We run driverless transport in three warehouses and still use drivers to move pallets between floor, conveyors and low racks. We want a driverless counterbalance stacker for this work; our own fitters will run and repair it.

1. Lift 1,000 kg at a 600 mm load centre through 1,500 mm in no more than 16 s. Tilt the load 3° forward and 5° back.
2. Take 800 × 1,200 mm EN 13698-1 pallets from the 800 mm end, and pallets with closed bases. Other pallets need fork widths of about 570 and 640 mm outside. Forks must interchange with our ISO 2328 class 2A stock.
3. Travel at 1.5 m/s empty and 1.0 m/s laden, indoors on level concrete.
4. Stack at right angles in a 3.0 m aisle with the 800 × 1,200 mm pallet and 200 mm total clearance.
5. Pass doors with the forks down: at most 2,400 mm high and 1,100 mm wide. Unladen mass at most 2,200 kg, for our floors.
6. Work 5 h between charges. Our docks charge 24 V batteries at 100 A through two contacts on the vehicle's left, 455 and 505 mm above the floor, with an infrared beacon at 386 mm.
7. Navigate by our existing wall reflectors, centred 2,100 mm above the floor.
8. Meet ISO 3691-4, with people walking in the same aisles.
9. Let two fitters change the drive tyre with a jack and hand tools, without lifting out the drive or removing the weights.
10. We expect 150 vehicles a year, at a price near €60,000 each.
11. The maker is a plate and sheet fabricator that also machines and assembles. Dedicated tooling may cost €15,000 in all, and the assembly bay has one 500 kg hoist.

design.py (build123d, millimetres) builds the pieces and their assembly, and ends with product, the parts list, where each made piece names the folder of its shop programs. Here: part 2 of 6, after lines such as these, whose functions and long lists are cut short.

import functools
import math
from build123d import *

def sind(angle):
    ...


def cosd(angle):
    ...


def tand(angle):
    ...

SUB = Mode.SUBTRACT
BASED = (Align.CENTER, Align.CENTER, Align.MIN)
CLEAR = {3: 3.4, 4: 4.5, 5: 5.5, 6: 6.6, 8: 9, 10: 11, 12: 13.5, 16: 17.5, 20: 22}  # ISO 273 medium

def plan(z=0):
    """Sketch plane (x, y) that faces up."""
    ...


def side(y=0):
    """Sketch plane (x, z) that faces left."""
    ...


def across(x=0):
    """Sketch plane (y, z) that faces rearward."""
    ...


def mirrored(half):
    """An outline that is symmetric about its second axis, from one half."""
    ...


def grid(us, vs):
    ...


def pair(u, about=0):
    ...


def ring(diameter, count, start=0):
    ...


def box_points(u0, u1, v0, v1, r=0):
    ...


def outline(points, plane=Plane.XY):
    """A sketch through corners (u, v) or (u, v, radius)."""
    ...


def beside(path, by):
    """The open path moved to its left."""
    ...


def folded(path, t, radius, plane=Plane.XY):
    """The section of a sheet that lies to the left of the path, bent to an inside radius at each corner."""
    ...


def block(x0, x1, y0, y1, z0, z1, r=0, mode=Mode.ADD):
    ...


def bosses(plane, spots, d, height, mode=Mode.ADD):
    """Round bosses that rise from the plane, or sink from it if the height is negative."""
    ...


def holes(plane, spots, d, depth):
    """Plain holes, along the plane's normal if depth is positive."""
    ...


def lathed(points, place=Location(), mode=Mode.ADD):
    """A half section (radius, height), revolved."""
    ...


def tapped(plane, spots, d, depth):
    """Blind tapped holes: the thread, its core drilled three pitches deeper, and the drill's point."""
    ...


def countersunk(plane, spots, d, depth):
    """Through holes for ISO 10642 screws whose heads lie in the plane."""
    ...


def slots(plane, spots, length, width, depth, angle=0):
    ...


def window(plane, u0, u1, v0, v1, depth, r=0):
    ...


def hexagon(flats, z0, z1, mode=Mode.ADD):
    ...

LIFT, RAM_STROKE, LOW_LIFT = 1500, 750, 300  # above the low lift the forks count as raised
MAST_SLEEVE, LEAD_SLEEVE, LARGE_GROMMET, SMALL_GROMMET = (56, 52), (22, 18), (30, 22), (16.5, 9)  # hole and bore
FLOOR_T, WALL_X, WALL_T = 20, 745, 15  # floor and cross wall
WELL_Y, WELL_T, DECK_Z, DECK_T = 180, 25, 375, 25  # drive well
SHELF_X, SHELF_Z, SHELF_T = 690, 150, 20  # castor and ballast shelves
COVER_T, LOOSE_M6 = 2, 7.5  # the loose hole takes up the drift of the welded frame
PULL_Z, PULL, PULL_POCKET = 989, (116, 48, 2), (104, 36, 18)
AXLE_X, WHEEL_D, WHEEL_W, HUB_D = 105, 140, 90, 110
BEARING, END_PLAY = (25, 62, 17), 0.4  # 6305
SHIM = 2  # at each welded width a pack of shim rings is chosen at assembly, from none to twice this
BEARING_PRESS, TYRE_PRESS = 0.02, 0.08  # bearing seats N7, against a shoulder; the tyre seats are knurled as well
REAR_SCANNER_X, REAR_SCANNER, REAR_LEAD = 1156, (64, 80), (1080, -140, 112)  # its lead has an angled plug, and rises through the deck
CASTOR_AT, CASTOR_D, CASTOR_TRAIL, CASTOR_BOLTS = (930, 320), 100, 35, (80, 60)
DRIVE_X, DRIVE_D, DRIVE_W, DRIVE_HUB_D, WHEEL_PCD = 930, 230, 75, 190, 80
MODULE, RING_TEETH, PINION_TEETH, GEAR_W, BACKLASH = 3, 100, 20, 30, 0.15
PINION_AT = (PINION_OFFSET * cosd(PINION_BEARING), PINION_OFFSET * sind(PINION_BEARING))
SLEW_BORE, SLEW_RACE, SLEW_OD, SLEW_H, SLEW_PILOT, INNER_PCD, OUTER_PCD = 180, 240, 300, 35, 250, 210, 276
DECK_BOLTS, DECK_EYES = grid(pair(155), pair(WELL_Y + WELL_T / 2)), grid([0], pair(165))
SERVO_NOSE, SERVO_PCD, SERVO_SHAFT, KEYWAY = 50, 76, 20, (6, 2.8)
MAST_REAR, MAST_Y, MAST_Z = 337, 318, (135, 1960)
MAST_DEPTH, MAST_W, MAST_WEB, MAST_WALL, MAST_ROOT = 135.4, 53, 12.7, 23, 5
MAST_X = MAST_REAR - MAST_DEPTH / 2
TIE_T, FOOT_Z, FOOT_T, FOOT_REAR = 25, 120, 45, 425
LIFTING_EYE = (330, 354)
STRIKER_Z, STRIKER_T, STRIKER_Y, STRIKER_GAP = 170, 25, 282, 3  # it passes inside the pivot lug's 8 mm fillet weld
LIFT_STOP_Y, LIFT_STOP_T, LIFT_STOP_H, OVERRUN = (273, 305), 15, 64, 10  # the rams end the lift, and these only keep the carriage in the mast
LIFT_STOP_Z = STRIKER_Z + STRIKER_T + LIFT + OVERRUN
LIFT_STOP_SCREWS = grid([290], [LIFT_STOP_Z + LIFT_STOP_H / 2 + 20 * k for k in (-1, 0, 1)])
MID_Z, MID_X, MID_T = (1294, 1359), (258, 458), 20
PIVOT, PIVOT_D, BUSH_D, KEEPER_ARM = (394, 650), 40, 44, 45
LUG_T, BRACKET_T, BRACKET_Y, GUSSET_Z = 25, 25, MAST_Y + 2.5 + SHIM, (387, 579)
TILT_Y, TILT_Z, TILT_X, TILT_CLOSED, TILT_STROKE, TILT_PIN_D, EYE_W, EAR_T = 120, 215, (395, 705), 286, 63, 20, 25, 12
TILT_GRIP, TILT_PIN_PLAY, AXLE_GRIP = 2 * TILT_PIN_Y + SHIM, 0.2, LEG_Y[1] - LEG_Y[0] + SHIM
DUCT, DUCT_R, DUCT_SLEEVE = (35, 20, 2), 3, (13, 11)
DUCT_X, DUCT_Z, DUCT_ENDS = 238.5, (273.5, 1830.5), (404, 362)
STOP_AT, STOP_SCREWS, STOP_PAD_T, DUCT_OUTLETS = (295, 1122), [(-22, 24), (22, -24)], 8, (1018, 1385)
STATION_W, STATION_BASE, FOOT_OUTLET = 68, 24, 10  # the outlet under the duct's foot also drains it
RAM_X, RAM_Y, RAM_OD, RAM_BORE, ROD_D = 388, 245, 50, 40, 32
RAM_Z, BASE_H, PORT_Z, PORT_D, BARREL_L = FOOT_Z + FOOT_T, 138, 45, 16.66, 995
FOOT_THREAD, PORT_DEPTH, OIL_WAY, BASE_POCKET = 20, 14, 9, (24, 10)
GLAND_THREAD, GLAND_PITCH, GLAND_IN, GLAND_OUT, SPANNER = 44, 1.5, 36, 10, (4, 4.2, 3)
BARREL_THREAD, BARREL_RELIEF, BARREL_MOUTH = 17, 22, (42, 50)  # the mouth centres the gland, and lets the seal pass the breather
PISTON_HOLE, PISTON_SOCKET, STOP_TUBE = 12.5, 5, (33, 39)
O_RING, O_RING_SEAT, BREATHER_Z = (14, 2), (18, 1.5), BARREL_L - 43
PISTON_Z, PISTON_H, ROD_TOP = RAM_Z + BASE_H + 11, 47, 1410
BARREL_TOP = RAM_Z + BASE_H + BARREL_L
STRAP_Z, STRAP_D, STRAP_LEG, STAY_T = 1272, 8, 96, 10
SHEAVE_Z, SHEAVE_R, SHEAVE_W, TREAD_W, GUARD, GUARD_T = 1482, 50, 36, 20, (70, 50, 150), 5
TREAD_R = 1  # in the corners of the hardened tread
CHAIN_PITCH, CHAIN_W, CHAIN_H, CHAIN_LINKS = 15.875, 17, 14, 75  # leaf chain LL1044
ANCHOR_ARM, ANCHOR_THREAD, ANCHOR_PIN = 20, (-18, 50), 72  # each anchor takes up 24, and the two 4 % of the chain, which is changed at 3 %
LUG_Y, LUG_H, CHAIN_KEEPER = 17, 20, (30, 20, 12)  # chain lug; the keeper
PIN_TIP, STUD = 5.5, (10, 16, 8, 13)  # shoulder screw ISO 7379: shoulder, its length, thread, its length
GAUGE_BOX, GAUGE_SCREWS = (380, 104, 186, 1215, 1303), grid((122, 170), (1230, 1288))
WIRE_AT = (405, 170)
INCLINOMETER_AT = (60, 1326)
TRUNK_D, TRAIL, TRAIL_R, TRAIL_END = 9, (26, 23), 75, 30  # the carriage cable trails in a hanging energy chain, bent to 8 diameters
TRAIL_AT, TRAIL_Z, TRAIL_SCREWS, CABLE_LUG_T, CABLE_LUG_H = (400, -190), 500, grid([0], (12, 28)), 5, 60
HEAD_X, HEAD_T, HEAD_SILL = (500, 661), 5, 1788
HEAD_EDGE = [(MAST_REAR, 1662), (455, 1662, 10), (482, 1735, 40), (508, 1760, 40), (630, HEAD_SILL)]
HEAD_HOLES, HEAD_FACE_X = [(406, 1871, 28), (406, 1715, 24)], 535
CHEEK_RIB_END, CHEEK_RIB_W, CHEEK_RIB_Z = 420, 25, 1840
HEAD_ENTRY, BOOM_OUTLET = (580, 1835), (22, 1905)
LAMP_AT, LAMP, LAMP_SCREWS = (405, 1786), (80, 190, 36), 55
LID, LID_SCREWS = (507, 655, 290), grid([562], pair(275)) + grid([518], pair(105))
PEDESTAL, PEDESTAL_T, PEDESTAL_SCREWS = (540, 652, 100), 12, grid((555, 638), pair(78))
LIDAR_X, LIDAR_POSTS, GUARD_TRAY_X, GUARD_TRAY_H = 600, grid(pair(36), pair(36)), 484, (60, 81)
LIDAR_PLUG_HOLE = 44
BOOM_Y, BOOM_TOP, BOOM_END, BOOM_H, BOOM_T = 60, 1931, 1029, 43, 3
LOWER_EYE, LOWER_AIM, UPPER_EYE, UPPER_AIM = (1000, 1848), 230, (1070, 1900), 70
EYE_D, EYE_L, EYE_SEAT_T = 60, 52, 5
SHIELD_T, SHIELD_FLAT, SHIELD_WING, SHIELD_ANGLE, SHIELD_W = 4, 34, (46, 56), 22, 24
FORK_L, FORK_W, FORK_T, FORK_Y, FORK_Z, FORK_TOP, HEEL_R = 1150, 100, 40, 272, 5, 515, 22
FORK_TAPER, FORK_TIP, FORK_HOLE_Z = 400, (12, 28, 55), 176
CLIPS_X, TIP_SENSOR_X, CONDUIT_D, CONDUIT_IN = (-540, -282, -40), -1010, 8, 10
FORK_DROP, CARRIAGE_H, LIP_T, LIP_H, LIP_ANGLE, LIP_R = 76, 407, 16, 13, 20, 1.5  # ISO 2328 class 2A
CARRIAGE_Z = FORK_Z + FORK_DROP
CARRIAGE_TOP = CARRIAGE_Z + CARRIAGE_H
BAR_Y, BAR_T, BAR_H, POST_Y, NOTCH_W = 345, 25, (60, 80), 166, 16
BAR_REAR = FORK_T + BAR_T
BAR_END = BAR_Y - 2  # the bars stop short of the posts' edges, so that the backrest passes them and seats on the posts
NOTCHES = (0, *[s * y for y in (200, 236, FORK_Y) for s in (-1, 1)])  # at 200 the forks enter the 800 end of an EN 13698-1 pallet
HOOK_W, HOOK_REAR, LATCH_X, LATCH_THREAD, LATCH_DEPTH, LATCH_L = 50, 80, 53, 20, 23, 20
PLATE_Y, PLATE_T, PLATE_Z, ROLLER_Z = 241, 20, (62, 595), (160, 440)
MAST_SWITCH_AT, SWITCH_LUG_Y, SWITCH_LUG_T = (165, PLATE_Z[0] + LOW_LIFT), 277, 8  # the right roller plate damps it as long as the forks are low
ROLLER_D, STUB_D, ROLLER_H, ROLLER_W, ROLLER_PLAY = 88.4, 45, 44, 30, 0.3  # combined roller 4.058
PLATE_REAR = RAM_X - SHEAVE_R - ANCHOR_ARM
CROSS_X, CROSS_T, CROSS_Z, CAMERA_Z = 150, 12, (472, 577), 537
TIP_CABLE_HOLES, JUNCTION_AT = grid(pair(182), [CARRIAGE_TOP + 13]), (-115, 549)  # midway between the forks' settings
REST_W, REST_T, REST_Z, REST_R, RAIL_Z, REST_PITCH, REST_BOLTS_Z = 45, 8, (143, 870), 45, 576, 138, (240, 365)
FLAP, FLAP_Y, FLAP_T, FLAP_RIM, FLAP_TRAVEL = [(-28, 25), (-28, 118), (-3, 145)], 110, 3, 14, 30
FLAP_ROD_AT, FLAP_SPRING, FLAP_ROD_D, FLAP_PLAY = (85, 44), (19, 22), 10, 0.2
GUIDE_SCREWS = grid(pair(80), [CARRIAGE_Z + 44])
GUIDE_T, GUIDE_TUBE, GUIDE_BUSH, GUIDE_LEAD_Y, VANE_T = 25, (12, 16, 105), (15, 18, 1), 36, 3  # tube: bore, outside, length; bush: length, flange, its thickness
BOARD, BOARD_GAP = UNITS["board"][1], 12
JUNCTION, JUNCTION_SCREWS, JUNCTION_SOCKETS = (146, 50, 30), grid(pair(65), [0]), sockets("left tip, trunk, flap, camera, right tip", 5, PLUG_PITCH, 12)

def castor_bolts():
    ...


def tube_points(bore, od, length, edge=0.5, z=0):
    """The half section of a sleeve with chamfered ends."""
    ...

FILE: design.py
def seats(width):
    """The bore of a hub on two bearings, from its upper face down."""
    r, shoulder, z = (BEARING[1] - BEARING_PRESS) / 2, BEARING[1] / 2 - 3, width / 2
    upper = [(r + 0.5, z), (r, z - 0.5), (r, z - BEARING[2]), (shoulder, z - BEARING[2])]
    return upper + [(x, -h) for x, h in upper[::-1]]


def make_wheel_hub():
    r, z = (HUB_D + TYRE_PRESS) / 2, WHEEL_W / 2
    with BuildPart() as hub:
        lathed([(r - 1, -z), (r, 1 - z), (r, z - 1), (r - 1, z), *seats(WHEEL_W)])
    return hub.part


def make_shims(bore, od):  # DIN 988
    return sleeve(bore + 0.1, od, SHIM)


CIRCLIP = {25: (23.9, 1.2), 20: (19, 1.2)}  # DIN 471: groove, thickness


def clip_groove(d, grip):
    """The radius and both walls of the circlip groove that lies beyond the grip."""
    groove, t = CIRCLIP[d]
    return groove / 2, -grip - END_PLAY, -grip - END_PLAY - t - 0.1


def headed_pin(d, grip, play=0.04):
    """Its head bears on z = 0."""
    r, (groove, a, b), end = (d - play) / 2, clip_groove(d, grip), -grip - PIN_TIP
    with BuildPart() as pin:
        lathed([(0, 3), (d / 2 + 2.5, 3), (d / 2 + 3.5, 2), (d / 2 + 3.5, 0), (r, 0), (r, a), (groove, a), (groove, b), (r, b), (r, end + 1), (r - 1, end), (0, end)])
    return pin.part


def make_wheel_axle():
    return headed_pin(BEARING[0], AXLE_GRIP)


def make_sheave_pin():
    with BuildPart() as pin:
        add(headed_pin(BEARING[0], GUARD[1]))
        tapped(plan(-GUARD[1] - PIN_TIP), [(0, 0)], STUD[2], STUD[3] + 2)
    return pin.part


def make_tilt_pin():
    return headed_pin(TILT_PIN_D, TILT_GRIP, TILT_PIN_PLAY)


def make_drive_hub():
    r, z = (DRIVE_HUB_D + TYRE_PRESS) / 2, DRIVE_W / 2
    with BuildPart() as hub:
        rim = [(r - 1, -z), (r, 1 - z), (r, z - 1), (r - 1, z)]
        lathed([*rim, (75, z), (68, 8), (25.5, 8), (25, 7.5), (25, -8), (68, -8), (75, -z)])
        holes(plan(-8), ring(WHEEL_PCD, 5), CLEAR[12], 16)
    return hub.part


def gear_outline(teeth, phase=0):
    """Involute teeth, 20 degrees."""
    pitch = MODULE * teeth / 2
    base, tip, root = pitch * cosd(20), pitch + MODULE, pitch - 1.25 * MODULE
    involute = lambda r: math.degrees(math.tan(a := math.acos(base / r)) - a)
    half = lambda r: math.degrees((math.pi * MODULE / 2 - BACKLASH) / 2 / pitch) + involute(pitch) - involute(max(r, base))
    polar = lambda r, angle: (r * cosd(angle), r * sind(angle))
    radii = [max(root, base), (max(root, base) + tip) / 2, tip]
    edges = []
    for k in range(teeth):
        mid = phase + 360 * k / teeth
        rise, fall = ([polar(r, mid + s * half(r)) for r in radii] for s in (-1, 1))
        foot, next_foot = polar(root, mid + half(root)), polar(root, mid + 360 / teeth - half(root))
        edges += [Edge.make_three_point_arc(*rise), Edge.make_line(rise[2], fall[2]), Edge.make_three_point_arc(*fall), Edge.make_line(foot, next_foot)]
        if root < base:
            edges += [Edge.make_line(polar(root, mid - half(root)), rise[0]), Edge.make_line(fall[0], foot)]
    return Face(Wire(edges))


def make_steering_ring_gear():
    with BuildPart() as gear:
        extrude(gear_outline(RING_TEETH), GEAR_W, dir=(0, 0, 1))
        holes(plan(), [(0, 0)], SLEW_BORE, GEAR_W)
        holes(plan(), ring(INNER_PCD, 8, 22.5), CLEAR[10], GEAR_W)
    return gear.part


def make_steering_pinion():
    with BuildPart() as gear:
        extrude(gear_outline(PINION_TEETH), GEAR_W, dir=(0, 0, 1))
        holes(plan(), [(0, 0)], SERVO_SHAFT, GEAR_W)
        window(plan(), 0, SERVO_SHAFT / 2 + KEYWAY[1], *pair(KEYWAY[0] / 2), GEAR_W)  # keyway DIN 6885, 6 x 6
    return gear.part


def servo_screws():
    return [(PINION_AT[0] + u, PINION_AT[1] + v) for u, v in ring(SERVO_PCD, 4)]


def make_steering_stop():  # met at 95 degrees
    with BuildPart() as stop:
        block(24.5, 54.5, -12.5, 12.5, -12.5, 12.5)
    return stop.part


def make_drive_deck():
    with BuildPart() as deck:
        block(WALL_X - DRIVE_X, 175, *pair(WELL_Y + WELL_T), 0, DECK_T, 10)
        holes(plan(), [(0, 0)], SLEW_PILOT, DECK_T)
        holes(plan(), [PINION_AT], SERVO_NOSE, DECK_T)
        holes(plan(), [(REAR_LEAD[0] - DRIVE_X, REAR_LEAD[1])], LEAD_SLEEVE[0], DECK_T)
        holes(plan(), DECK_BOLTS, CLEAR[10], DECK_T)
        holes(plan(), DECK_EYES, 12, DECK_T)  # for the eye bolts that lift the drive unit
        holes(plan(), ring(OUTER_PCD, 8, 22.5), CLEAR[8], DECK_T)
        holes(plan(), servo_screws(), 6, DECK_T)
    return deck.part


# ------------------------------------------------------------------ mast
def upright_screws():
    return [(MAST_Y - y, end) for y, z in LIFT_STOP_SCREWS for end in (z - MAST_Z[0], MAST_Z[1] - z)]


def make_upright():
    """Hot-rolled mast profile, its back on y = 0; tapped at both ends, as it is turned over for the right."""
    x, w = MAST_DEPTH / 2, MAST_WALL
    with BuildPart() as channel:
        extrude(outline(mirrored([(x, 0), (x, MAST_W), (x - w, MAST_W, 3), (x - w, MAST_WEB, MAST_ROOT)])), MAST_Z[1] - MAST_Z[0])
        tapped(across(x), upright_screws(), 8, -12.5)
    return channel.part


def make_switch_lug():
    (x, z), root = MAST_SWITCH_AT, MAST_REAR - MAST_DEPTH
    with BuildPart() as lug:
        extrude(outline([(root, z - 22), (root, z + 22), (x - 15, z + 15, 12), (x - 15, z - 15, 12)], side(SWITCH_LUG_Y)), -SWITCH_LUG_T)
        holes(side(SWITCH_LUG_Y), [MAST_SWITCH_AT], 12, -SWITCH_LUG_T)
    return lug.part


def make_lift_stop():
    """Drawn for the right; turned round for the left."""
    with BuildPart() as stop:
        extrude(outline(box_points(*LIFT_STOP_Y, LIFT_STOP_Z, LIFT_STOP_Z + LIFT_STOP_H), across()), LIFT_STOP_T / 2, both=True)
        holes(across(-LIFT_STOP_T / 2), LIFT_STOP_SCREWS, 8.5, LIFT_STOP_T)
    return stop.part


def make_top_tie():
    half = [(452, 292, 28), (MAST_REAR, 292), (MAST_REAR, MAST_Y), (255, MAST_Y), (255, 346, 6), (315, 388, 15), (440, 388, 15), (HEAD_X[0], MAST_Y)]
    with BuildPart() as tie:
        extrude(outline(half + [(x, -y, *r) for x, y, *r in half[::-1]], plan(MAST_Z[1])), -TIE_T)
        holes(plan(MAST_Z[1]), grid(LIFTING_EYE[:1], pair(LIFTING_EYE[1])), 30, -TIE_T)
    return tie.part


def make_bottom_tie():
    with BuildPart() as tie:
        block(MAST_REAR, FOOT_REAR, -MAST_Y, MAST_Y, FOOT_Z, RAM_Z)
        holes(plan(FOOT_Z), grid([RAM_X], pair(RAM_Y)), CLEAR[12], FOOT_T)
    return tie.part


def make_pivot_lug():
    x, z = PIVOT
    with BuildPart() as lug:
        corners = [(MAST_REAR, RAM_Z), (FOOT_REAR - 5, RAM_Z), (FOOT_REAR - 5, 215, 20), (372, 300, 40), (372, 500, 40), (x + 40, 580, 40), (x + 40, z + 65, 35), (MAST_REAR, z + 65)]
        extrude(outline(corners, side()), LUG_T / 2, both=True)
        holes(side(LUG_T / 2), [PIVOT], BUSH_D, LUG_T)
    return lug.part


def make_pivot_pin():
    """Its keeper's inner face lies on z = 0."""
    r, end = PIVOT_D / 2 - 0.02, MAST_Y - LUG_T - BRACKET_Y - BRACKET_T
    with BuildPart() as pin:
        lathed([(0, 11), (r - 2, 11), (r, 9), (r, end + 1), (r - 1, end), (0, end)])
    return pin.part


def make_pin_keeper():
    with BuildPart() as keeper:
        extrude(outline([(30, -36, 25), (30, 36, 25), (-KEEPER_ARM - 13, 13, 10), (-KEEPER_ARM - 13, -13, 10)]), 6)
        holes(plan(), [(0, 0)], PIVOT_D + 0.2, 6)
        holes(plan(), [(-KEEPER_ARM, 0)], CLEAR[8], 6)
    return keeper.part


def make_mast_ear():
    x = TILT_X[0]
    with BuildPart() as ear:
        extrude(outline([(MAST_REAR + 8, RAM_Z), (FOOT_REAR - 4, RAM_Z), (FOOT_REAR - 4, TILT_Z + 26, 22), (x - 20, TILT_Z + 26, 22)], side()), EAR_T / 2, both=True)
        holes(side(EAR_T / 2), [(x, TILT_Z)], TILT_PIN_D, EAR_T)
    return ear.part


def make_tie_arm():
    with BuildPart() as arm:
        extrude(outline(box_points(MID_X[0], MID_X[1] + MID_T, *MID_Z), side()), TIE_T / 2, both=True)
        holes(side(TIE_T / 2), fender_screws(), 6, TIE_T)
    return arm.part


def fender_screws():
    return grid((313, 445), [MID_Z[1] - 19])


def make_tie_bar():
    with BuildPart() as bar:
        extrude(outline(box_points(-MAST_Y, MAST_Y, *MID_Z), across(MID_X[1])), MID_T)
        tapped(across(MID_X[1] + MID_T), grid(pair(24, INCLINOMETER_AT[0]), INCLINOMETER_AT[1:]), 5, -11)
    return bar.part


def make_tie_fender():
    """A strap on the left arm that keeps loads off the cables behind the tie."""
    y = -MAST_Y - TIE_T
    with BuildPart() as strap:
        path = [(268, y - 3), (MID_X[1] + MID_T + 14, y - 3), (MID_X[1] + MID_T + 14, y + 45)]
        extrude(folded(path, 3, 8, plan(MID_Z[0] + 2)), 56)
        extrude(outline([(260, MID_Z[1]), (260, MID_Z[0] + 34), (300, MID_Z[1])], side(y)), 3, mode=SUB)
        holes(side(y), fender_screws(), CLEAR[6], 3)
    return strap.part


STRAP_X = pair(RAM_OD / 2 + STRAP_D / 2, RAM_X)


def make_ram_stay():
    with BuildPart() as stay:
        extrude(outline([(275, MID_Z[0]), (275, 1238, 8), (432, 1238, 8), (432, MID_Z[0])], side()), STAY_T / 2, both=True)
        holes(side(STAY_T / 2), grid(STRAP_X, [STRAP_Z]), CLEAR[STRAP_D], STAY_T)
    return stay.part


def make_ram_saddle():
    """About the ram's axis."""
    with BuildPart() as saddle:
        block(-21, 21, 17, MAST_Y - RAM_Y, -6, 6)
        holes(plan(-6), [(0, 0)], RAM_OD, 12)
    return saddle.part


def make_ram_strap():
    """A U-bolt about the ram's axis."""
    r = STRAP_X[1] - RAM_X
    with BuildPart() as strap:
        with BuildLine() as path:
            Line((-r, STRAP_LEG), (-r, 0))
            ThreePointArc((-r, 0), (0, -r), (r, 0))
            Line((r, 0), (r, STRAP_LEG))
        with BuildSketch(side(STRAP_LEG)):
            with Locations((-r, 0)):
                Circle(STRAP_D / 2)
        sweep(path=path.wire())
    return strap.part


def make_chain_lug():
    """About its hole; welded by the edge at +x."""
    with BuildPart() as lug:
        extrude(outline([(ANCHOR_ARM, -LUG_Y), (ANCHOR_ARM, LUG_Y), (-14, LUG_Y, 10), (-14, -LUG_Y, 10)]), LUG_H)
        holes(plan(), [(0, 0)], CLEAR[12], LUG_H)
    return lug.part


def make_cable_lug():
    """About the energy chain's strand. Its short leg butts on the tie bar or, turned round, lies on the left roller plate."""
    (w, h), reach, flank = TRAIL, MID_X[1] - TRAIL_AT[0], PLATE_Y + TRAIL_AT[1]
    with BuildPart() as lug:
        extrude(folded([(reach, flank), (h / 2, flank), (h / 2, -w / 2)], CABLE_LUG_T, CABLE_LUG_T), CABLE_LUG_H)
        holes(across(h / 2), TRAIL_SCREWS, 4, CABLE_LUG_T)
    return lug.part


def duct(length, far_mitre):
    """Box tube along z from a mitre about z = 0; the inside of the corner is at +x."""
    w, h, t = DUCT
    with BuildPart() as tube:
        block(-w / 2, w / 2, -h / 2, h / 2, -w, length + w, DUCT_R)
        block(t - w / 2, w / 2 - t, t - h / 2, h / 2 - t, -w, length + w, DUCT_R - t, SUB)
        extrude(outline([(-w, -w), (w, w), (w, length - w * far_mitre), (-w, length + w * far_mitre)], side()), h, both=True, mode=Mode.INTERSECT)
    return tube.part


def make_cable_duct():
    with BuildPart() as tube:
        add(duct(DUCT_Z[1] - DUCT_Z[0], 1))
        holes(across(DUCT[0] / 2), grid([0], [z - DUCT_Z[0] for z in DUCT_OUTLETS]), DUCT_SLEEVE[0], -DUCT[2])
    return tube.part


def make_duct_foot():
    with BuildPart() as tube:
        add(duct(DUCT_ENDS[0] - DUCT_X, 0))
        holes(across(-DUCT[0] / 2), [(0, FOOT_OUTLET)], DUCT_SLEEVE[0], DUCT[2])
    return tube.part


def make_duct_head():
    return duct(DUCT_ENDS[1] - DUCT_X, 0)


def make_station_pad():
    with BuildPart() as pad:
        block(*pair(STATION_W / 2), -40, 40, 0, STOP_PAD_T, 4)
        holes(plan(), STOP_SCREWS, 4, STOP_PAD_T)
    return pad.part


def make_gauge_box():
    x, y0, y1, z0, z1 = GAUGE_BOX
    with BuildPart() as box:
        extrude(folded([(MID_X[1], y1), (x, y1), (x, y0), (MID_X[1], y0)], 3, 3, plan(z0)), 120)
        extrude(outline([(x, z0), (x + 35, z0), (MID_X[1], z0 + 50), (MID_X[1], z1 + 25), (x + 50, z1 + 25), (x + 25, z1), (x, z1)], side()), -y1, mode=Mode.INTERSECT)
        holes(across(x), GAUGE_SCREWS, CLEAR[4], 3)
    return box.part


# ------------------------------------------------------------------ lift rams
def make_ram_base():
    r, spigot = RAM_OD / 2, RAM_BORE / 2 - 0.1
    with BuildPart() as base:
        lathed([(0, 0), (r - 1, 0), (r, 1), (r, BASE_H), (spigot, BASE_H), (spigot, BASE_H + 7), (spigot - 1, BASE_H + 8), (0, BASE_H + 8)])
        holes(plan(BASE_H + 8), [(0, 0)], BASE_POCKET[0], -BASE_POCKET[1])
        lathed([(0, BASE_H), (OIL_WAY / 2, BASE_H), (OIL_WAY / 2, PORT_Z - 3), (0, PORT_Z - 3 - OIL_WAY / 2 / tand(59))], mode=SUB)
        tapped(plan(), [(0, 0)], 12, FOOT_THREAD)
        tapped(Plane((0, -r, PORT_Z), z_dir=(0, 1, 0)), [(0, 0)], PORT_D, PORT_DEPTH)  # Rc 3/8
    return base.part


def sleeve(bore, od, length):
    with BuildPart() as tube:
        Cylinder(od / 2, length, align=BASED)
        holes(plan(), [(0, 0)], bore, length)
    return tube.part


def make_ram_barrel():
    """Honed tube, H8; the gland's thread and seat are cut in its own mouth."""
    r, bore, thread, top = RAM_OD / 2, RAM_BORE / 2, GLAND_THREAD / 2, BARREL_L
    mouth, floor = BARREL_MOUTH[0] / 2, top - BARREL_MOUTH[1]
    with BuildPart() as barrel:
        lathed([(bore, 0), (r, 0), (r, top), (thread, top), (thread, top - BARREL_RELIEF), (mouth, top - BARREL_RELIEF), (mouth, floor), (bore, floor - 4)])
        holes(side(r), [(0, BREATHER_Z)], 5, r)  # vents the rod side
    return barrel.part


def make_stop_tube():  # ends the stroke
    return sleeve(*STOP_TUBE, BARREL_TOP - GLAND_IN - RAM_STROKE - PISTON_Z - PISTON_H - PISTON_SOCKET)


def make_ram_gland():
    """Its flange seats on z = 0."""
    r, thread, nose, bore = RAM_OD / 2, GLAND_THREAD / 2, BARREL_MOUTH[0] / 2 - 0.04, ROD_D / 2 + 0.04
    with BuildPart() as gland:
        outside = [(nose - 1, -GLAND_IN), (nose, 1 - GLAND_IN), (nose, -16), (thread, -15), (thread, -3), (thread - 1.2, -3), (thread - 1.2, 0), (r, 0), (r, GLAND_OUT - 1), (r - 1, GLAND_OUT)]
        lathed([*outside, (19.97, GLAND_OUT), (19.97, GLAND_OUT - 5), (bore, GLAND_OUT - 5), (bore, 0.5 - GLAND_IN), (bore + 0.5, -GLAND_IN)])
        for s in (-1, 1):
            holes(side(s * r), [(0, SPANNER[0])], SPANNER[1], s * SPANNER[2])  # for a hook spanner
    return gland.part


def make_ram_piston():
    """The rod's end centres it."""
    r, socket, top = RAM_BORE / 2 - 0.15, ROD_D / 2 + 0.04, PISTON_H + PISTON_SOCKET
    with BuildPart() as piston:
        lathed([(PISTON_HOLE / 2, 0), (14, 0), (15, 1), (15, 8), (r, 8), (r, top - 1), (r - 1, top), (socket + 0.4, top), (socket, top - 0.4), (socket, PISTON_H), (PISTON_HOLE / 2, PISTON_H)])
        holes(plan(PISTON_H), [(0, 0)], O_RING_SEAT[0], -O_RING_SEAT[1])
    return piston.part


def make_ram_rod():
    length = ROD_TOP - PISTON_Z - PISTON_H
    with BuildPart() as rod:
        Cylinder(ROD_D / 2, length, align=BASED)
        tapped(plan(), [(0, 0)], 12, 26)
        tapped(plan(length), [(0, 0)], 12, -26)
    return rod.part


def make_head_block():
    with BuildPart() as foot:
        block(*pair(GUARD[0] / 2), *pair(GUARD[1] / 2 - GUARD_T), 0, 20)
        holes(plan(), [(0, 0)], 12, 20)
    return foot.part


def make_sheave_guard():
    """One half: a cheek and half of the roof."""
    w, t, h = GUARD
    with BuildPart() as guard:
        extrude(folded([(t / 2, 0), (t / 2, h), (0, h)], GUARD_T, GUARD_T, across()), w / 2, both=True)
        holes(side(t / 2), [(0, SHEAVE_Z - ROD_TOP)], BEARING[0], GUARD_T)
    return guard.part


def make_chain_keeper():
    """Under the guard's roof; it leaves less than the chain's height over the sheave's flanges."""
    w, t, h = CHAIN_KEEPER
    with BuildPart() as keeper:
        block(*pair(w / 2), *pair(t / 2), -h, 0, 3)
    return keeper.part


def make_wire_tab():
    with BuildPart() as tab:
        reach = RAM_Y - GUARD[1] / 2 - WIRE_AT[1]
        extrude(outline([(-9, reach), (-9, -9, 8), (9, -9, 8), (9, reach)]), 4)
        holes(plan(), [(0, 0)], 4.5, 4)
    return tab.part


def make_sheave_spacer():
    return sleeve(BEARING[0] + 0.2, 33, (GUARD[1] - SHEAVE_W) / 2 - GUARD_T - END_PLAY)


def make_sheave():
    tread, z, w = SHEAVE_R - CHAIN_H / 2, SHEAVE_W / 2, TREAD_W / 2
    rim = [(SHEAVE_R - 2, -z), (SHEAVE_R - 1, 1 - z), (SHEAVE_R - 1, -w), (tread, -w, TREAD_R)]
    with BuildPart() as sheave:
        lathed([*rim, *[(r, -h, *corner) for r, h, *corner in rim[::-1]], *seats(SHEAVE_W)])
    return sheave.part


# ------------------------------------------------------------------ sensor head
def make_head_shell():
    x0, x1 = HEAD_X
    top = MAST_Z[1] - HEAD_T
    with BuildPart() as shell:
        extrude(folded([(MAST_REAR, -MAST_Y), (x1, -MAST_Y), (x1, MAST_Y), (MAST_REAR, MAST_Y)], HEAD_T, 20, plan(1600)), 400)
        seen_from_the_side = [*HEAD_EDGE, (x1 + 1, HEAD_SILL), (x1 + 1, top), (x0, top), (x0, MAST_Z[1] - TIE_T), (MAST_REAR, MAST_Z[1] - TIE_T)]
        extrude(outline(seen_from_the_side, side()), MAST_Y + 1, both=True, mode=Mode.INTERSECT)
        for x, z, d in HEAD_HOLES:
            holes(side(MAST_Y), [(x, z)], d, 2 * MAST_Y)
        holes(side(-MAST_Y), lamp_screws(), CLEAR[4], -HEAD_T)
        holes(across(x1), [(0, BOOM_OUTLET[1])], LARGE_GROMMET[0], -HEAD_T)
        holes(side(MAST_Y), [HEAD_ENTRY], LARGE_GROMMET[0], HEAD_T)
    return shell.part


def make_cheek_rib():
    with BuildPart() as rib:
        block(MAST_REAR, CHEEK_RIB_END, *pair(CHEEK_RIB_W / 2), CHEEK_RIB_Z, CHEEK_RIB_Z + HEAD_T)
    return rib.part


def lamp_screws():
    return grid([LAMP_AT[0] + 25], pair(LAMP_SCREWS, LAMP_AT[1]))


def make_head_face():
    y = MAST_Y - HEAD_T
    with BuildPart() as plate:
        extrude(outline(box_points(-y, y, HEAD_SILL, MAST_Z[1] - HEAD_T), across(HEAD_FACE_X)), HEAD_T)
    return plate.part


def make_head_roof():
    x0, x1 = HEAD_X
    with BuildPart() as plate:
        extrude(outline([(x0, -MAST_Y), (x1, -MAST_Y, 25), (x1, MAST_Y, 25), (x0, MAST_Y)], plan(MAST_Z[1])), -HEAD_T)
        window(plan(MAST_Z[1]), 548, 645, -250, 250, -HEAD_T, 15)
        holes(plan(MAST_Z[1]), LID_SCREWS, 5, -HEAD_T)
    return plate.part


def make_head_lid():
    x0, x1, y = LID
    with BuildPart() as lid:
        block(x0, x1, -y, y, 0, HEAD_T, 5)
        countersunk(plan(HEAD_T), LID_SCREWS, 5, -HEAD_T)
        holes(plan(), PEDESTAL_SCREWS, 5, HEAD_T)
        holes(plan(), [(LIDAR_X, 0)], LARGE_GROMMET[0], HEAD_T)
    return lid.part


def make_lidar_pedestal():
    x0, x1, y = PEDESTAL
    with BuildPart() as pedestal:
        block(x0 - 4, x1 + 3, -y, y, 0, PEDESTAL_T, 4)
        window(plan(), *pair(43, LIDAR_X), -50, 50, PEDESTAL_T, 8)
        holes(plan(), PEDESTAL_SCREWS, CLEAR[5], PEDESTAL_T)
    return pedestal.part


def make_lidar_tray():
    """Its underside lies on z = 0."""
    x0, x1, y, t = GUARD_TRAY_X, PEDESTAL[1], PEDESTAL[2], 3
    low, high = GUARD_TRAY_H
    with BuildPart() as tray:
        extrude(folded([(-y, high), (-y, 0), (y, 0), (y, high)], t, t, across(x0 + 7)), x1 - x0 - 7)
        extrude(outline([(x0, low), (534, low), (555, high), (x0, high)], side()), y, both=True, mode=SUB)
        extrude(folded([(x0, low), (x0, 0), (x0 + 7, 0)], t, t, side()), y - 7, both=True)
        extrude(outline(box_points(-y, y, 12, low), across(x0)), t)
        holes(plan(), PEDESTAL_SCREWS + [(LIDAR_X + u, v) for u, v in LIDAR_POSTS], CLEAR[5], t)
        holes(plan(), [(LIDAR_X, 0)], LIDAR_PLUG_HOLE, t)
    return tray.part


def make_boom():
    under = BOOM_TOP - BOOM_H
    with BuildPart() as boom:
        extrude(folded([(BOOM_Y, 1820), (BOOM_Y, BOOM_TOP), (-BOOM_Y, BOOM_TOP), (-BOOM_Y, 1820)], BOOM_T, BOOM_T, across(HEAD_X[1])), BOOM_END - HEAD_X[1])
        cheek = [(HEAD_X[1], under), (978, under, 6), (962, 1850, 8), (988, 1822, 8), (BOOM_END, 1853), (BOOM_END, BOOM_TOP + 1), (HEAD_X[1], BOOM_TOP + 1)]
        extrude(outline(cheek, side()), BOOM_Y + 1, both=True, mode=Mode.INTERSECT)
        slots(side(BOOM_Y), [LOWER_EYE], 22, CLEAR[5], 2 * BOOM_Y, 35)
    return boom.part


def aimed(at, angle):
    """A sensor's place: z is its line of sight, turned from upright toward the rear."""
    return Pos(at[0], 0, at[1]) * Rot(0, angle, 0)


def make_boom_end():
    y = BOOM_Y - BOOM_T
    with BuildPart() as plate:
        extrude(outline([(-y, 1860), (y, 1860), (y, BOOM_TOP - BOOM_T, BOOM_T), (-y, BOOM_TOP - BOOM_T, BOOM_T)], across(BOOM_END)), -BOOM_T)
        holes(across(BOOM_END), [BOOM_OUTLET], SMALL_GROMMET[0], -BOOM_T)
    return plate.part


def make_sensor_stalk():
    """Reaches from the boom's end to the upper sensor's pad."""
    a, b = ((aimed(UPPER_EYE, UPPER_AIM) * Pos(u, 0, -SHIELD_T - EYE_SEAT_T)).position for u in (-10, 10))
    with BuildPart() as stalk:
        extrude(outline([(BOOM_END, 1900), (a.X, a.Z), (b.X, b.Z), (BOOM_END, 1878)], side()), 3, both=True)
    return stalk.part


def eye_screws():
    return grid(pair(20), [0])


def make_sensor_pad():
    with BuildPart() as pad:
        block(-28, 28, *pair(SHIELD_W / 2), -EYE_SEAT_T, 0, 5)
        holes(plan(), eye_screws(), CLEAR[4], -EYE_SEAT_T)
    return pad.part


def make_sensor_blade():
    """A glare shield behind the upper sensor; both wings are bent toward its line of sight."""
    w, root = SHIELD_W / 2, 8
    end = (SHIELD_FLAT + root * cosd(SHIELD_ANGLE), root * sind(SHIELD_ANGLE))
    wings = {-1: [(w, root), (3, SHIELD_WING[0], 2)], 1: [(w, root), (34, SHIELD_WING[1], 18)]}
    with BuildPart() as blade:
        extrude(folded(mirrored([end, (SHIELD_FLAT, 0)]), SHIELD_T, SHIELD_T, side()), w, both=True)
        for s, half in wings.items():
            extrude(outline(mirrored(half), Plane((s * SHIELD_FLAT, 0, 0), (0, -s, 0), (-s * sind(SHIELD_ANGLE), 0, cosd(SHIELD_ANGLE)))), -SHIELD_T)
        holes(plan(), eye_screws(), CLEAR[4], -SHIELD_T)
    return blade.part


def make_sensor_cradle():
    """Swivels between the boom's cheeks and holds the lower sensor by its back."""
    y = BOOM_Y - BOOM_T
    with BuildPart() as cradle:
        extrude(folded([(-y, 14), (-y, -20), (y, -20), (y, 14)], EYE_SEAT_T, EYE_SEAT_T, across(-14)), 28)
        holes(side(y), [(0, 2)], 5, 2 * y)
        holes(plan(-20), grid([0], pair(20)), CLEAR[4], EYE_SEAT_T)
    return cradle.part

# ------------------------------------------------------------------ carriage and forks
def lip_line(z, up, gap=0):
    """The lip's rear flank at its root and tip; z is the carriage's edge."""
    return [(FORK_T + LIP_T + gap, z - up * LIP_H), (FORK_T + LIP_T - LIP_H * tand(LIP_ANGLE) + gap, z)]


def carriage_bar(height, notches):
    """Its lip's tip lies on z = 0."""
    root, tip = lip_line(0, 1)
    with BuildPart() as bar:
        extrude(outline([(FORK_T, 0), (FORK_T, -height), (BAR_REAR, -height), (BAR_REAR, -LIP_H), (*root, LIP_R), tip], side()), BAR_END, both=True)
        for y in notches:
            block(FORK_T, BAR_REAR, *pair(NOTCH_W / 2, y), -LIP_H, 0, mode=SUB)
    return bar.part


def make_top_bar():
    return carriage_bar(BAR_H[1], NOTCHES)


def make_bottom_bar():
    with BuildPart() as bar:
        add(carriage_bar(BAR_H[0], ()))
        holes(across(BAR_REAR), [(y, CARRIAGE_Z - z) for y, z in GUIDE_SCREWS], 8, -BAR_T)
    return bar.part


def make_carriage_post():
    with BuildPart() as post:
        extrude(outline(box_points(POST_Y, BAR_Y, CARRIAGE_Z + BAR_H[0], CARRIAGE_TOP - BAR_H[1]), across()), BAR_T / 2, both=True)
        tapped(side(BAR_Y), grid([0], REST_BOLTS_Z), 10, 20)
    return post.part


def make_roller_plate():
    with BuildPart() as plate:
        (foot, top), low, high = PLATE_Z, CARRIAGE_Z + 18, CARRIAGE_TOP - 34  # clear of the forks' hooks
        corners = [(BAR_REAR, low), (BAR_REAR, high), (142, high, 25), (142, top, 12), (PLATE_REAR, top, 12), (PLATE_REAR, 120, 8), (180, foot, 20), (147, foot, 10), (110, low, 10)]
        extrude(outline(corners, side()), PLATE_T / 2, both=True)
        holes(side(PLATE_T / 2), grid([MAST_X], ROLLER_Z), STUB_D, PLATE_T)
    return plate.part


def make_lift_striker():
    """Reaches round the upright's rear flange to the lift stop."""
    x, outer, tip = MAST_REAR + STRIKER_GAP, PLATE_Y + PLATE_T, STRIKER_Y
    with BuildPart() as striker:
        extrude(outline([(PLATE_REAR, PLATE_Y), (x + 12, PLATE_Y, 10), (x + 12, tip, 3), (x, tip), (x, outer, 3), (PLATE_REAR, outer)]), STRIKER_T / 2, both=True)
    return striker.part


def camera_screws():
    return grid(pair(30), [CAMERA_Z])


def junction_screws():
    return [(JUNCTION_AT[0] + u, JUNCTION_AT[1] + v) for u, v in JUNCTION_SCREWS]


def make_cross_plate():
    with BuildPart() as plate:
        extrude(outline(box_points(-PLATE_Y, PLATE_Y, *CROSS_Z), across(CROSS_X)), CROSS_T)
        holes(across(CROSS_X), camera_screws(), CLEAR[5], CROSS_T)
        holes(across(CROSS_X), junction_screws(), 5, CROSS_T)
        holes(across(CROSS_X), [(0, CAMERA_Z)], 18, CROSS_T)
        holes(across(CROSS_X), TIP_CABLE_HOLES, LEAD_SLEEVE[0], CROSS_T)
    return plate.part


BLADE_TOP = FORK_Z + FORK_T
TIP_SENSOR_Z, CLIP_RISE, CLIP_ARM = BLADE_TOP - 8, 5.2, 11
FLANKS = [(side(-FORK_W / 2), 1), (Plane((0, FORK_W / 2, 0), (1, 0, 0), (0, 1, 0)), -1)]  # left and right, and which way is up on each


def tip_screws():
    return grid(pair(12, TIP_SENSOR_X), [TIP_SENSOR_Z])


def clip_screws():
    return grid(CLIPS_X, [BLADE_TOP - CONDUIT_IN - CLIP_ARM])


def make_fork():
    """Blade and shank of an ISO 2328 class 2A arm; the inside of the heel lies on x = 0."""
    tip, nose, point = FORK_TIP
    y = FORK_W / 2
    with BuildPart() as fork:
        with BuildLine(Plane.XZ) as path:
            FilletPolyline((-FORK_L, BLADE_TOP), (0, BLADE_TOP), (0, FORK_TOP), radius=HEEL_R)
        sweep(outline(box_points(-y, y, FORK_Z, BLADE_TOP, 2), across(-FORK_L)), path.wire())
        extrude(outline([(-FORK_L, 0), (-FORK_TAPER, 0), (-FORK_TAPER, FORK_Z), (-FORK_L, BLADE_TOP - tip)], side()), y, both=True, mode=SUB)
        for s in (-1, 1):
            extrude(outline([(-FORK_L, s * nose), (point - FORK_L, s * y), (point - FORK_L, s * FORK_W), (-FORK_L, s * FORK_W)]), BLADE_TOP, mode=SUB)
        holes(across(), [(0, FORK_HOLE_Z)], 17, FORK_T)
        for flank, up in FLANKS:
            tapped(flank, [(x, up * z) for x, z in clip_screws()], 4, -8)
            tapped(flank, [(x, up * z) for x, z in tip_screws()], 3, -7)
    return fork.part


def make_top_hook():
    x, z = lip_line(CARRIAGE_TOP, 1, 0.1)[0]
    roof = CARRIAGE_TOP + 3
    throat = (x - (roof - z) * tand(LIP_ANGLE), roof, 4)
    with BuildPart() as hook:
        extrude(outline([(FORK_T, roof), (FORK_T, FORK_TOP), (66, FORK_TOP, 3), (HOOK_REAR, roof + 3, 10), (HOOK_REAR, z), (x, z, 2 * LIP_R), throat], side()), HOOK_W / 2, both=True)
        holes(plan(FORK_TOP), [(LATCH_X, 0)], LATCH_THREAD, -LATCH_DEPTH)
        holes(plan(FORK_TOP), [(LATCH_X, 0)], LATCH_THREAD - 1.5, CARRIAGE_TOP - LIP_H - FORK_TOP)
    return hook.part


def make_bottom_hook():
    x, z = lip_line(CARRIAGE_Z, -1, 0.6)[0]
    floor, top, heel = CARRIAGE_Z - 10, z - 2, BLADE_TOP + HEEL_R
    with BuildPart() as hook:
        flank = lambda height: x - (z - height) * tand(LIP_ANGLE)
        extrude(outline([(FORK_T, floor), (FORK_T, heel), (20, heel), (20, floor - 20), (62, floor - 20, 10), (82, floor, 10), (82, top), (flank(top), top), (flank(floor), floor, 10.5)], side()), HOOK_W / 2, both=True)
        holes(side(HOOK_W), [(-HEEL_R, heel)], 2 * (HEEL_R + FORK_T), 2 * HOOK_W)
    return hook.part


CONDUIT_RUN = (-TIP_SENSOR_X - 30, 368)


def make_fork_conduit():
    """Along the blade to its corner at the origin, then up the shank."""
    with BuildPart() as tube:
        with BuildLine(Plane.XZ) as path:
            FilletPolyline((-CONDUIT_RUN[0], 0), (0, 0), (0, CONDUIT_RUN[1]), radius=HEEL_R + CONDUIT_IN)
        with BuildSketch(across(-CONDUIT_RUN[0])):
            Circle(CONDUIT_D / 2)
            Circle(CONDUIT_D / 2 - 1, mode=SUB)
        sweep(path=path.wire())
    return tube.part


def make_backrest_frame():
    y, (z0, z1) = BAR_Y + REST_T, REST_Z
    with BuildPart() as frame:
        extrude(folded([(y, z0), (y, z1), (-y, z1), (-y, z0)], REST_T, REST_R - REST_T, across(FORK_T - 2)), REST_W)
        holes(side(y), grid([FORK_T + BAR_T / 2], REST_BOLTS_Z), CLEAR[10], 2 * y)
    return frame.part


def flat_bar(width, length):
    with BuildPart() as bar:
        Box(width, REST_T, length, align=BASED)
    return bar.part


def make_backrest_rail():
    return flat_bar(REST_W, 2 * BAR_Y)


def make_backrest_bar():
    return flat_bar(REST_W - 5, REST_Z[1] - REST_T - RAIL_Z - REST_T / 2)


def make_pallet_flap():
    with BuildPart() as flap:
        extrude(folded(FLAP[::-1], FLAP_T, FLAP_T, side()), FLAP_Y, both=True)
    return flap.part


def make_flap_cheek():
    (top, knee, foot), (inner_top, inner_knee, inner_foot) = (beside(FLAP[::-1], by) for by in (FLAP_T, FLAP_RIM))
    with BuildPart() as cheek:
        extrude(outline([top, (*knee, FLAP_T), foot, inner_foot, (*inner_knee, FLAP_T), inner_top], side()), FLAP_T / 2, both=True)
        block(top[0], FORK_T, -FLAP_T, FLAP_T, 0, top[1], mode=SUB)
    return cheek.part


FLAP_BACK = FLAP[0][0] + FLAP_T
FLAP_GAP = BAR_REAR - FLAP_BACK
FLAP_ROD_L = FLAP_TRAVEL + GUIDE_TUBE[2] + 2 * GUIDE_BUSH[2]


def make_flap_rod():
    with BuildPart() as rod:
        bosses(plan(), [(0, 0)], FLAP_ROD_D - FLAP_PLAY, FLAP_ROD_L)
        tapped(plan(FLAP_ROD_L), [(0, 0)], 5, -11)
    return rod.part


def make_flap_vane():
    """Joins the rods' tails. At rest it lies on the rear bushes and damps the switch, which drops out after 3 mm of travel."""
    with BuildPart() as vane:
        block(*pair(FLAP_ROD_AT[0] + 10), -10, 10, 0, VANE_T, 5)
        holes(plan(), grid(pair(FLAP_ROD_AT[0]), [0]), CLEAR[5], VANE_T)
    return vane.part


def make_guide_tube():
    return sleeve(*GUIDE_TUBE)


def make_flap_spring():
    return sleeve(*FLAP_SPRING, FLAP_GAP)


def make_flap_guide():
    (y, z), top = FLAP_ROD_AT, CARRIAGE_Z + BAR_H[0]
    with BuildPart() as guide:
        extrude(outline(mirrored([(y + 16, z - 16, 8), (y + 16, z + 30, 8), (y + 45, top - 16, 8), (y + 45, top, 6)]), across(BAR_REAR)), GUIDE_T)
        holes(across(BAR_REAR), grid(pair(y), [z]), GUIDE_TUBE[1], GUIDE_T)
        holes(across(BAR_REAR), [(GUIDE_LEAD_Y, z + 4)], LEAD_SLEEVE[0], GUIDE_T)
        holes(across(BAR_REAR), [(0, z)], 12, GUIDE_T)
        holes(across(BAR_REAR), GUIDE_SCREWS, CLEAR[8], GUIDE_T)
    return guide.part


# ------------------------------------------------------------------ standard parts
HEADS = {  # head diameter or width across flats, and height
    "ISO4762": {3: (5.5, 3), 4: (7, 4), 5: (8.5, 5), 6: (10, 6), 8: (13, 8), 10: (16, 10), 12: (18, 12)},
    "ISO7380": {4: (7.6, 2.2), 5: (9.5, 2.75), 6: (10.5, 3.3), 10: (17.5, 5.5)},
    "ISO4017": {8: (13, 5.3), 10: (16, 6.4), 12: (18, 7.5)},
    "ISO10642": {5: (11.2, 3.1)},
}


@functools.cache
def make_screw(standard, d, length):
    wide, high = HEADS[standard][d]
    r, top = wide / 2, 0 if standard == "ISO10642" else high
    heads = {
        "ISO4762": [(d / 2, 0), (r, 0), (r, 0.9 * high), (0.9 * r, high)],
        "ISO7380": [(d / 2, 0), (r, 0), (r, 0.15 * high), (0.72 * r, 0.85 * high, high), (0.4 * r, high)],
        "ISO4017": [(d / 2, high)],
        "ISO10642": [(d / 2, -high), (r, 0)],
    }
    with BuildPart() as screw:
        lathed([(0, -length), (d / 2, -length), *heads[standard], (0, top)])
        if standard == "ISO4017":
            hexagon(wide, 0, high)
        else:
            hexagon(0.6 * d, top - 0.55 * high, top, SUB)
    return screw.part


def make_set_screw(d, length):
    with BuildPart() as screw:
        lathed([(0, -length), (0.38 * d, -length), (d / 2, 0.12 * d - length), (d / 2, 0), (0, 0)])
        hexagon(d / 2, -0.6 * d, 0, SUB)
    return screw.part


@functools.cache
def make_nut(d, flats, high, collar=None):
    with BuildPart() as nut:
        hexagon(flats, 0, high)
        if collar:
            bosses(plan(collar[1]), [(0, 0)], collar[0], collar[2])
        holes(plan(), [(0, 0)], d, 2 * high)
    return nut.part


def make_studding(d, length):
    with BuildPart() as rod:
        bosses(plan(), [(0, 0)], d, -length)
    return rod.part


def make_weld_stud():
    with BuildPart() as stud:
        lathed([(0, 0), (3.75, 0), (3.75, 1), (3, 1), (3, 20), (0, 20)])
    return stud.part


def make_standoff():
    with BuildPart() as standoff:
        hexagon(5.5, 0, BOARD_GAP)
        bosses(plan(), [(0, 0)], 3, -6)
        holes(plan(BOARD_GAP), [(0, 0)], 3, -6)
    return standoff.part


@functools.cache
def make_circlip(d):
    groove, t = CIRCLIP[d]
    r = groove / 2
    with BuildPart() as clip:
        bosses(plan(), [(0, 0.5)], groove + 4.8, t)
        bosses(plan(), grid(pair(4.1), [-r - 1.4]), 4, t)
        holes(plan(), grid(pair(4.1), [-r - 1.4]), 2, t)
        holes(plan(), [(0, 0)], groove, t)
        window(plan(), -2.1, 2.1, -d, 0, t)
    return clip.part


def make_guide_bush():
    """Its flange seats on z = 0."""
    (length, flange, t), bore, r = GUIDE_BUSH, FLAP_ROD_D / 2, GUIDE_TUBE[0] / 2 + 0.02
    with BuildPart() as bush:
        lathed([(bore + 0.3, t), (bore, t - 0.3), (bore, t - length), (r - 0.5, t - length), (r, t + 0.8 - length), (r, 0), (flange / 2, 0), (flange / 2, t)])
    return bush.part


def make_shoulder_screw():
    """Its shoulder seats on z = 0."""
    d, length, thread, depth = STUD
    with BuildPart() as screw:
        lathed([(0, -depth), (thread / 2, -depth), (thread / 2, -2.8), (3.1, -2.8), (3.1, 0), (d / 2, 0), (d / 2, length), (8, length), (8, length + 6.4), (7.4, length + 7), (0, length + 7)])
        hexagon(5, length + 2.8, length + 7, SUB)
    return screw.part


def make_cable_gland():
    with BuildPart() as gland:
        lathed([(0, -8), (8, -8), (8, 0), (7.6, 0), (7.6, 5.5), (10.6, 5.5), (10.6, 19), (7.6, 25), (0, 25)])
        hexagon(19, 0, 3.5)
        holes(plan(-8), [(0, 0)], 10, 33)
    return gland.part


def make_panel_pull():
    """Its bezel lies on z = 0; a barb on each long wall catches behind the panel."""
    (w, h, t), (u, v, deep) = PULL, PULL_POCKET
    with BuildPart() as pull:
        block(*pair(w / 2), *pair(h / 2), 0, t, 5)
        block(*pair(u / 2), *pair(v / 2), -deep, 0, 3)
        extrude(outline(mirrored([(v / 2, -COVER_T - 4), (v / 2 + 0.7, -COVER_T - 0.6), (v / 2 + 0.7, -COVER_T)]), across()), 12, both=True)
        block(*pair(u / 2 - 1.5), *pair(v / 2 - 1.5), 1.5 - deep, t, 1.5, SUB)
        block(*pair(u / 2 - 1.5), v / 2 - 14, v / 2 - 1.5, 0, t)  # finger lip
    return pull.part


def make_key():
    with BuildPart() as key:
        with BuildSketch():
            SlotOverall(25, 6)
        extrude(amount=6)
    return key.part


def make_pivot_bush():
    bore, r = PIVOT_D / 2, BUSH_D / 2 + 0.03
    with BuildPart() as bush:
        lathed([(bore, 2), (bore, -24), (r - 0.4, -24), (r, -23), (r, 0), (26.5, 0), (26.5, 2)])
    return bush.part


def make_piston_seal():
    """A U-cup with its heel on z = 0."""
    with BuildPart() as seal:
        lathed([(15.3, 0), (19.5, 0), (20.55, 5.7), (19.4, 7), (18.5, 7), (17.5, 3.9), (16.5, 7), (15.6, 7), (14.8, 5.7)])
    return seal.part


def make_rod_wiper():
    r = ROD_D / 2
    with BuildPart() as wiper:
        lathed([(r + 1, 0), (20.1, 0), (20.1, 5), (r + 2, 5), (r + 0.8, 8), (r - 0.2, 8), (r - 0.2, 7)])
    return wiper.part


def make_grommet(hole, bore, wall):
    r, lip = hole / 2, hole / 2 + 1.5
    with BuildPart() as grommet:
        lathed([(bore / 2, -2.5), (lip, -2.5), (lip, 0), (r, 0), (r, wall), (lip, wall), (lip, wall + 2.5), (bore / 2, wall + 2.5)])
    return grommet.part


def make_cable_sleeve(hole, bore, length):
    """Pushed into a hole in thick plate or tube until its collar seats on z = 0."""
    r = hole / 2 + 0.2
    with BuildPart() as bush:
        lathed([(bore / 2, -length), (r - 0.4, -length), (r, 1 - length), (r, 0), (r + 1.3, 0), (r + 1.3, 1.5), (bore / 2, 1.5)])
    return bush.part


def make_duct_trim():
    """Pushed into the duct's end until its collar seats on z = 0."""
    w, h, t = DUCT[0] / 2, DUCT[1] / 2, DUCT[2]
    with BuildPart() as trim:
        block(-w, w, -h, h, 0, 1.5, DUCT_R)
        block(*pair(w - t + 0.2), *pair(h - t + 0.2), -8, 0, DUCT_R - t + 0.2)
        block(*pair(w - t - 1), *pair(h - t - 1), -8, 1.5, 1, SUB)
    return trim.part


def make_cable_tie():
    """Round the tie bar and the cables that lie on it."""
    x0, x1, (z0, z1) = MID_X[1], MID_X[1] + MID_T, MID_Z
    with BuildPart() as tie:
        extrude(outline([(x0 - 1.2, z0 - 1.2, 1.2), (x1 + 1.2, z0 - 1.2, 1.2), (x1 + 1.2, z1 + 11.7, 5.2), (x0 - 1.2, z1 + 11.7, 5.2)], side()), 2.4, both=True)
        extrude(outline([(x0, z0), (x1, z0), (x1, z1 + 10.5, 4), (x0, z1 + 10.5, 4)], side()), 2.4, both=True, mode=SUB)
    return tie.part


def make_o_ring():
    with BuildPart() as seal:
        Torus(sum(O_RING) / 2, O_RING[1] / 2)
    return seal.part


def make_breather():
    with BuildPart() as breather:
        bosses(plan(), [(0, 0)], 5, -4)
        hexagon(8, 0, 4.5)
        holes(plan(-4), [(0, 0)], 2.5, 9)
    return breather.part


def make_p_clip():
    """Its screw stands at the origin; the tube runs along x."""
    with BuildPart() as clip:
        block(-5, 5, -5, CLIP_ARM, 0, 2.4)
        bosses(across(-5), [(CLIP_ARM, CLIP_RISE)], 2 * CLIP_RISE, 10)
        holes(across(-5), [(CLIP_ARM, CLIP_RISE)], CONDUIT_D, 10)
        holes(plan(), [(0, 0)], 4.3, 2.4)
    return clip.part


# ------------------------------------------------------------------ bought units: wheels and drives
def make_tyre(bore, od, width):
    r, z = od / 2, width / 2
    with BuildPart() as tyre:
        lathed([(bore / 2, -z), (r, 2 - z, 5), (r, z - 2, 5), (bore / 2, z)])
    return tyre.part


def make_castor_plate():
    with BuildPart() as plate:
        block(*pair(CASTOR_BOLTS[0] / 2 + 10), *pair(CASTOR_BOLTS[1] / 2 + 10), -6, 0, 8)
        lathed([(0, -6), (36, -6), (36, -14), (10, -14), (10, -24.1), (15, -24.1), (15, -28), (0, -28)])
        holes(plan(), castor_bolts(), CLEAR[8], -6)
    return plate.part


CASTOR_AXLE = (CASTOR_TRAIL, CASTOR_D / 2 - SHELF_Z)


def make_castor_fork():
    x, z = CASTOR_AXLE
    with BuildPart() as fork:
        lathed(tube_points(20.1, 70, 9.9, z=-24))
        for y in (-16.5, 21):
            extrude(outline([(-26, -24), (26, -24), (x + 18, z - 14, 12), (-50, z + 2, 8), (-50, z + 18), (-26, z + 18)], side(y)), 4.5)
        bosses(side(21), [CASTOR_AXLE], 12, 42)
        block(-52, -26, -21, 21, z + 18, z + 24)
        block(-52, -26, -21, 21, -30, -24)
        bosses(plan(z + 24), [(-39, 0)], 24, -z - 54)  # spring
    return fork.part


def make_castor_wheel():
    with BuildPart() as wheel:
        lathed([(6.05, -16.3), (14, -16.3), (16, -10), (38, -10), (40, -16), (CASTOR_D / 2, -16, 5), (CASTOR_D / 2, 16, 5), (40, 16), (38, 10), (16, 10), (14, 16.3), (6.05, 16.3)])
    return wheel.part


def make_slewing_inner():
    r, z = SLEW_RACE / 2 - 0.5, 19.5
    with BuildPart() as inner:
        lathed([(SLEW_BORE / 2, 0), (r, 0), (r, z - 5), (r + 5, z), (r, z + 5), (r, SLEW_H), (SLEW_BORE / 2, SLEW_H)])
        holes(plan(), ring(INNER_PCD, 8, 22.5), CLEAR[10], SLEW_H)
    return inner.part


def make_slewing_outer():
    r, z, top, pilot = SLEW_RACE / 2 - 0.4, 19.5, SLEW_H + 4, SLEW_PILOT / 2 - 0.1
    with BuildPart() as outer:
        lathed([(r, 4), (SLEW_OD / 2, 4), (SLEW_OD / 2, top), (pilot, top), (pilot, top + 4), (r, top + 4), (r, z + 5), (r + 5, z), (r, z - 5)])
        holes(plan(top), ring(OUTER_PCD, 8, 22.5), 8, -24)
    return outer.part


WHEEL_AXIS, HELICAL_Z = [(0, DRIVE_D / 2)], (252, 274)
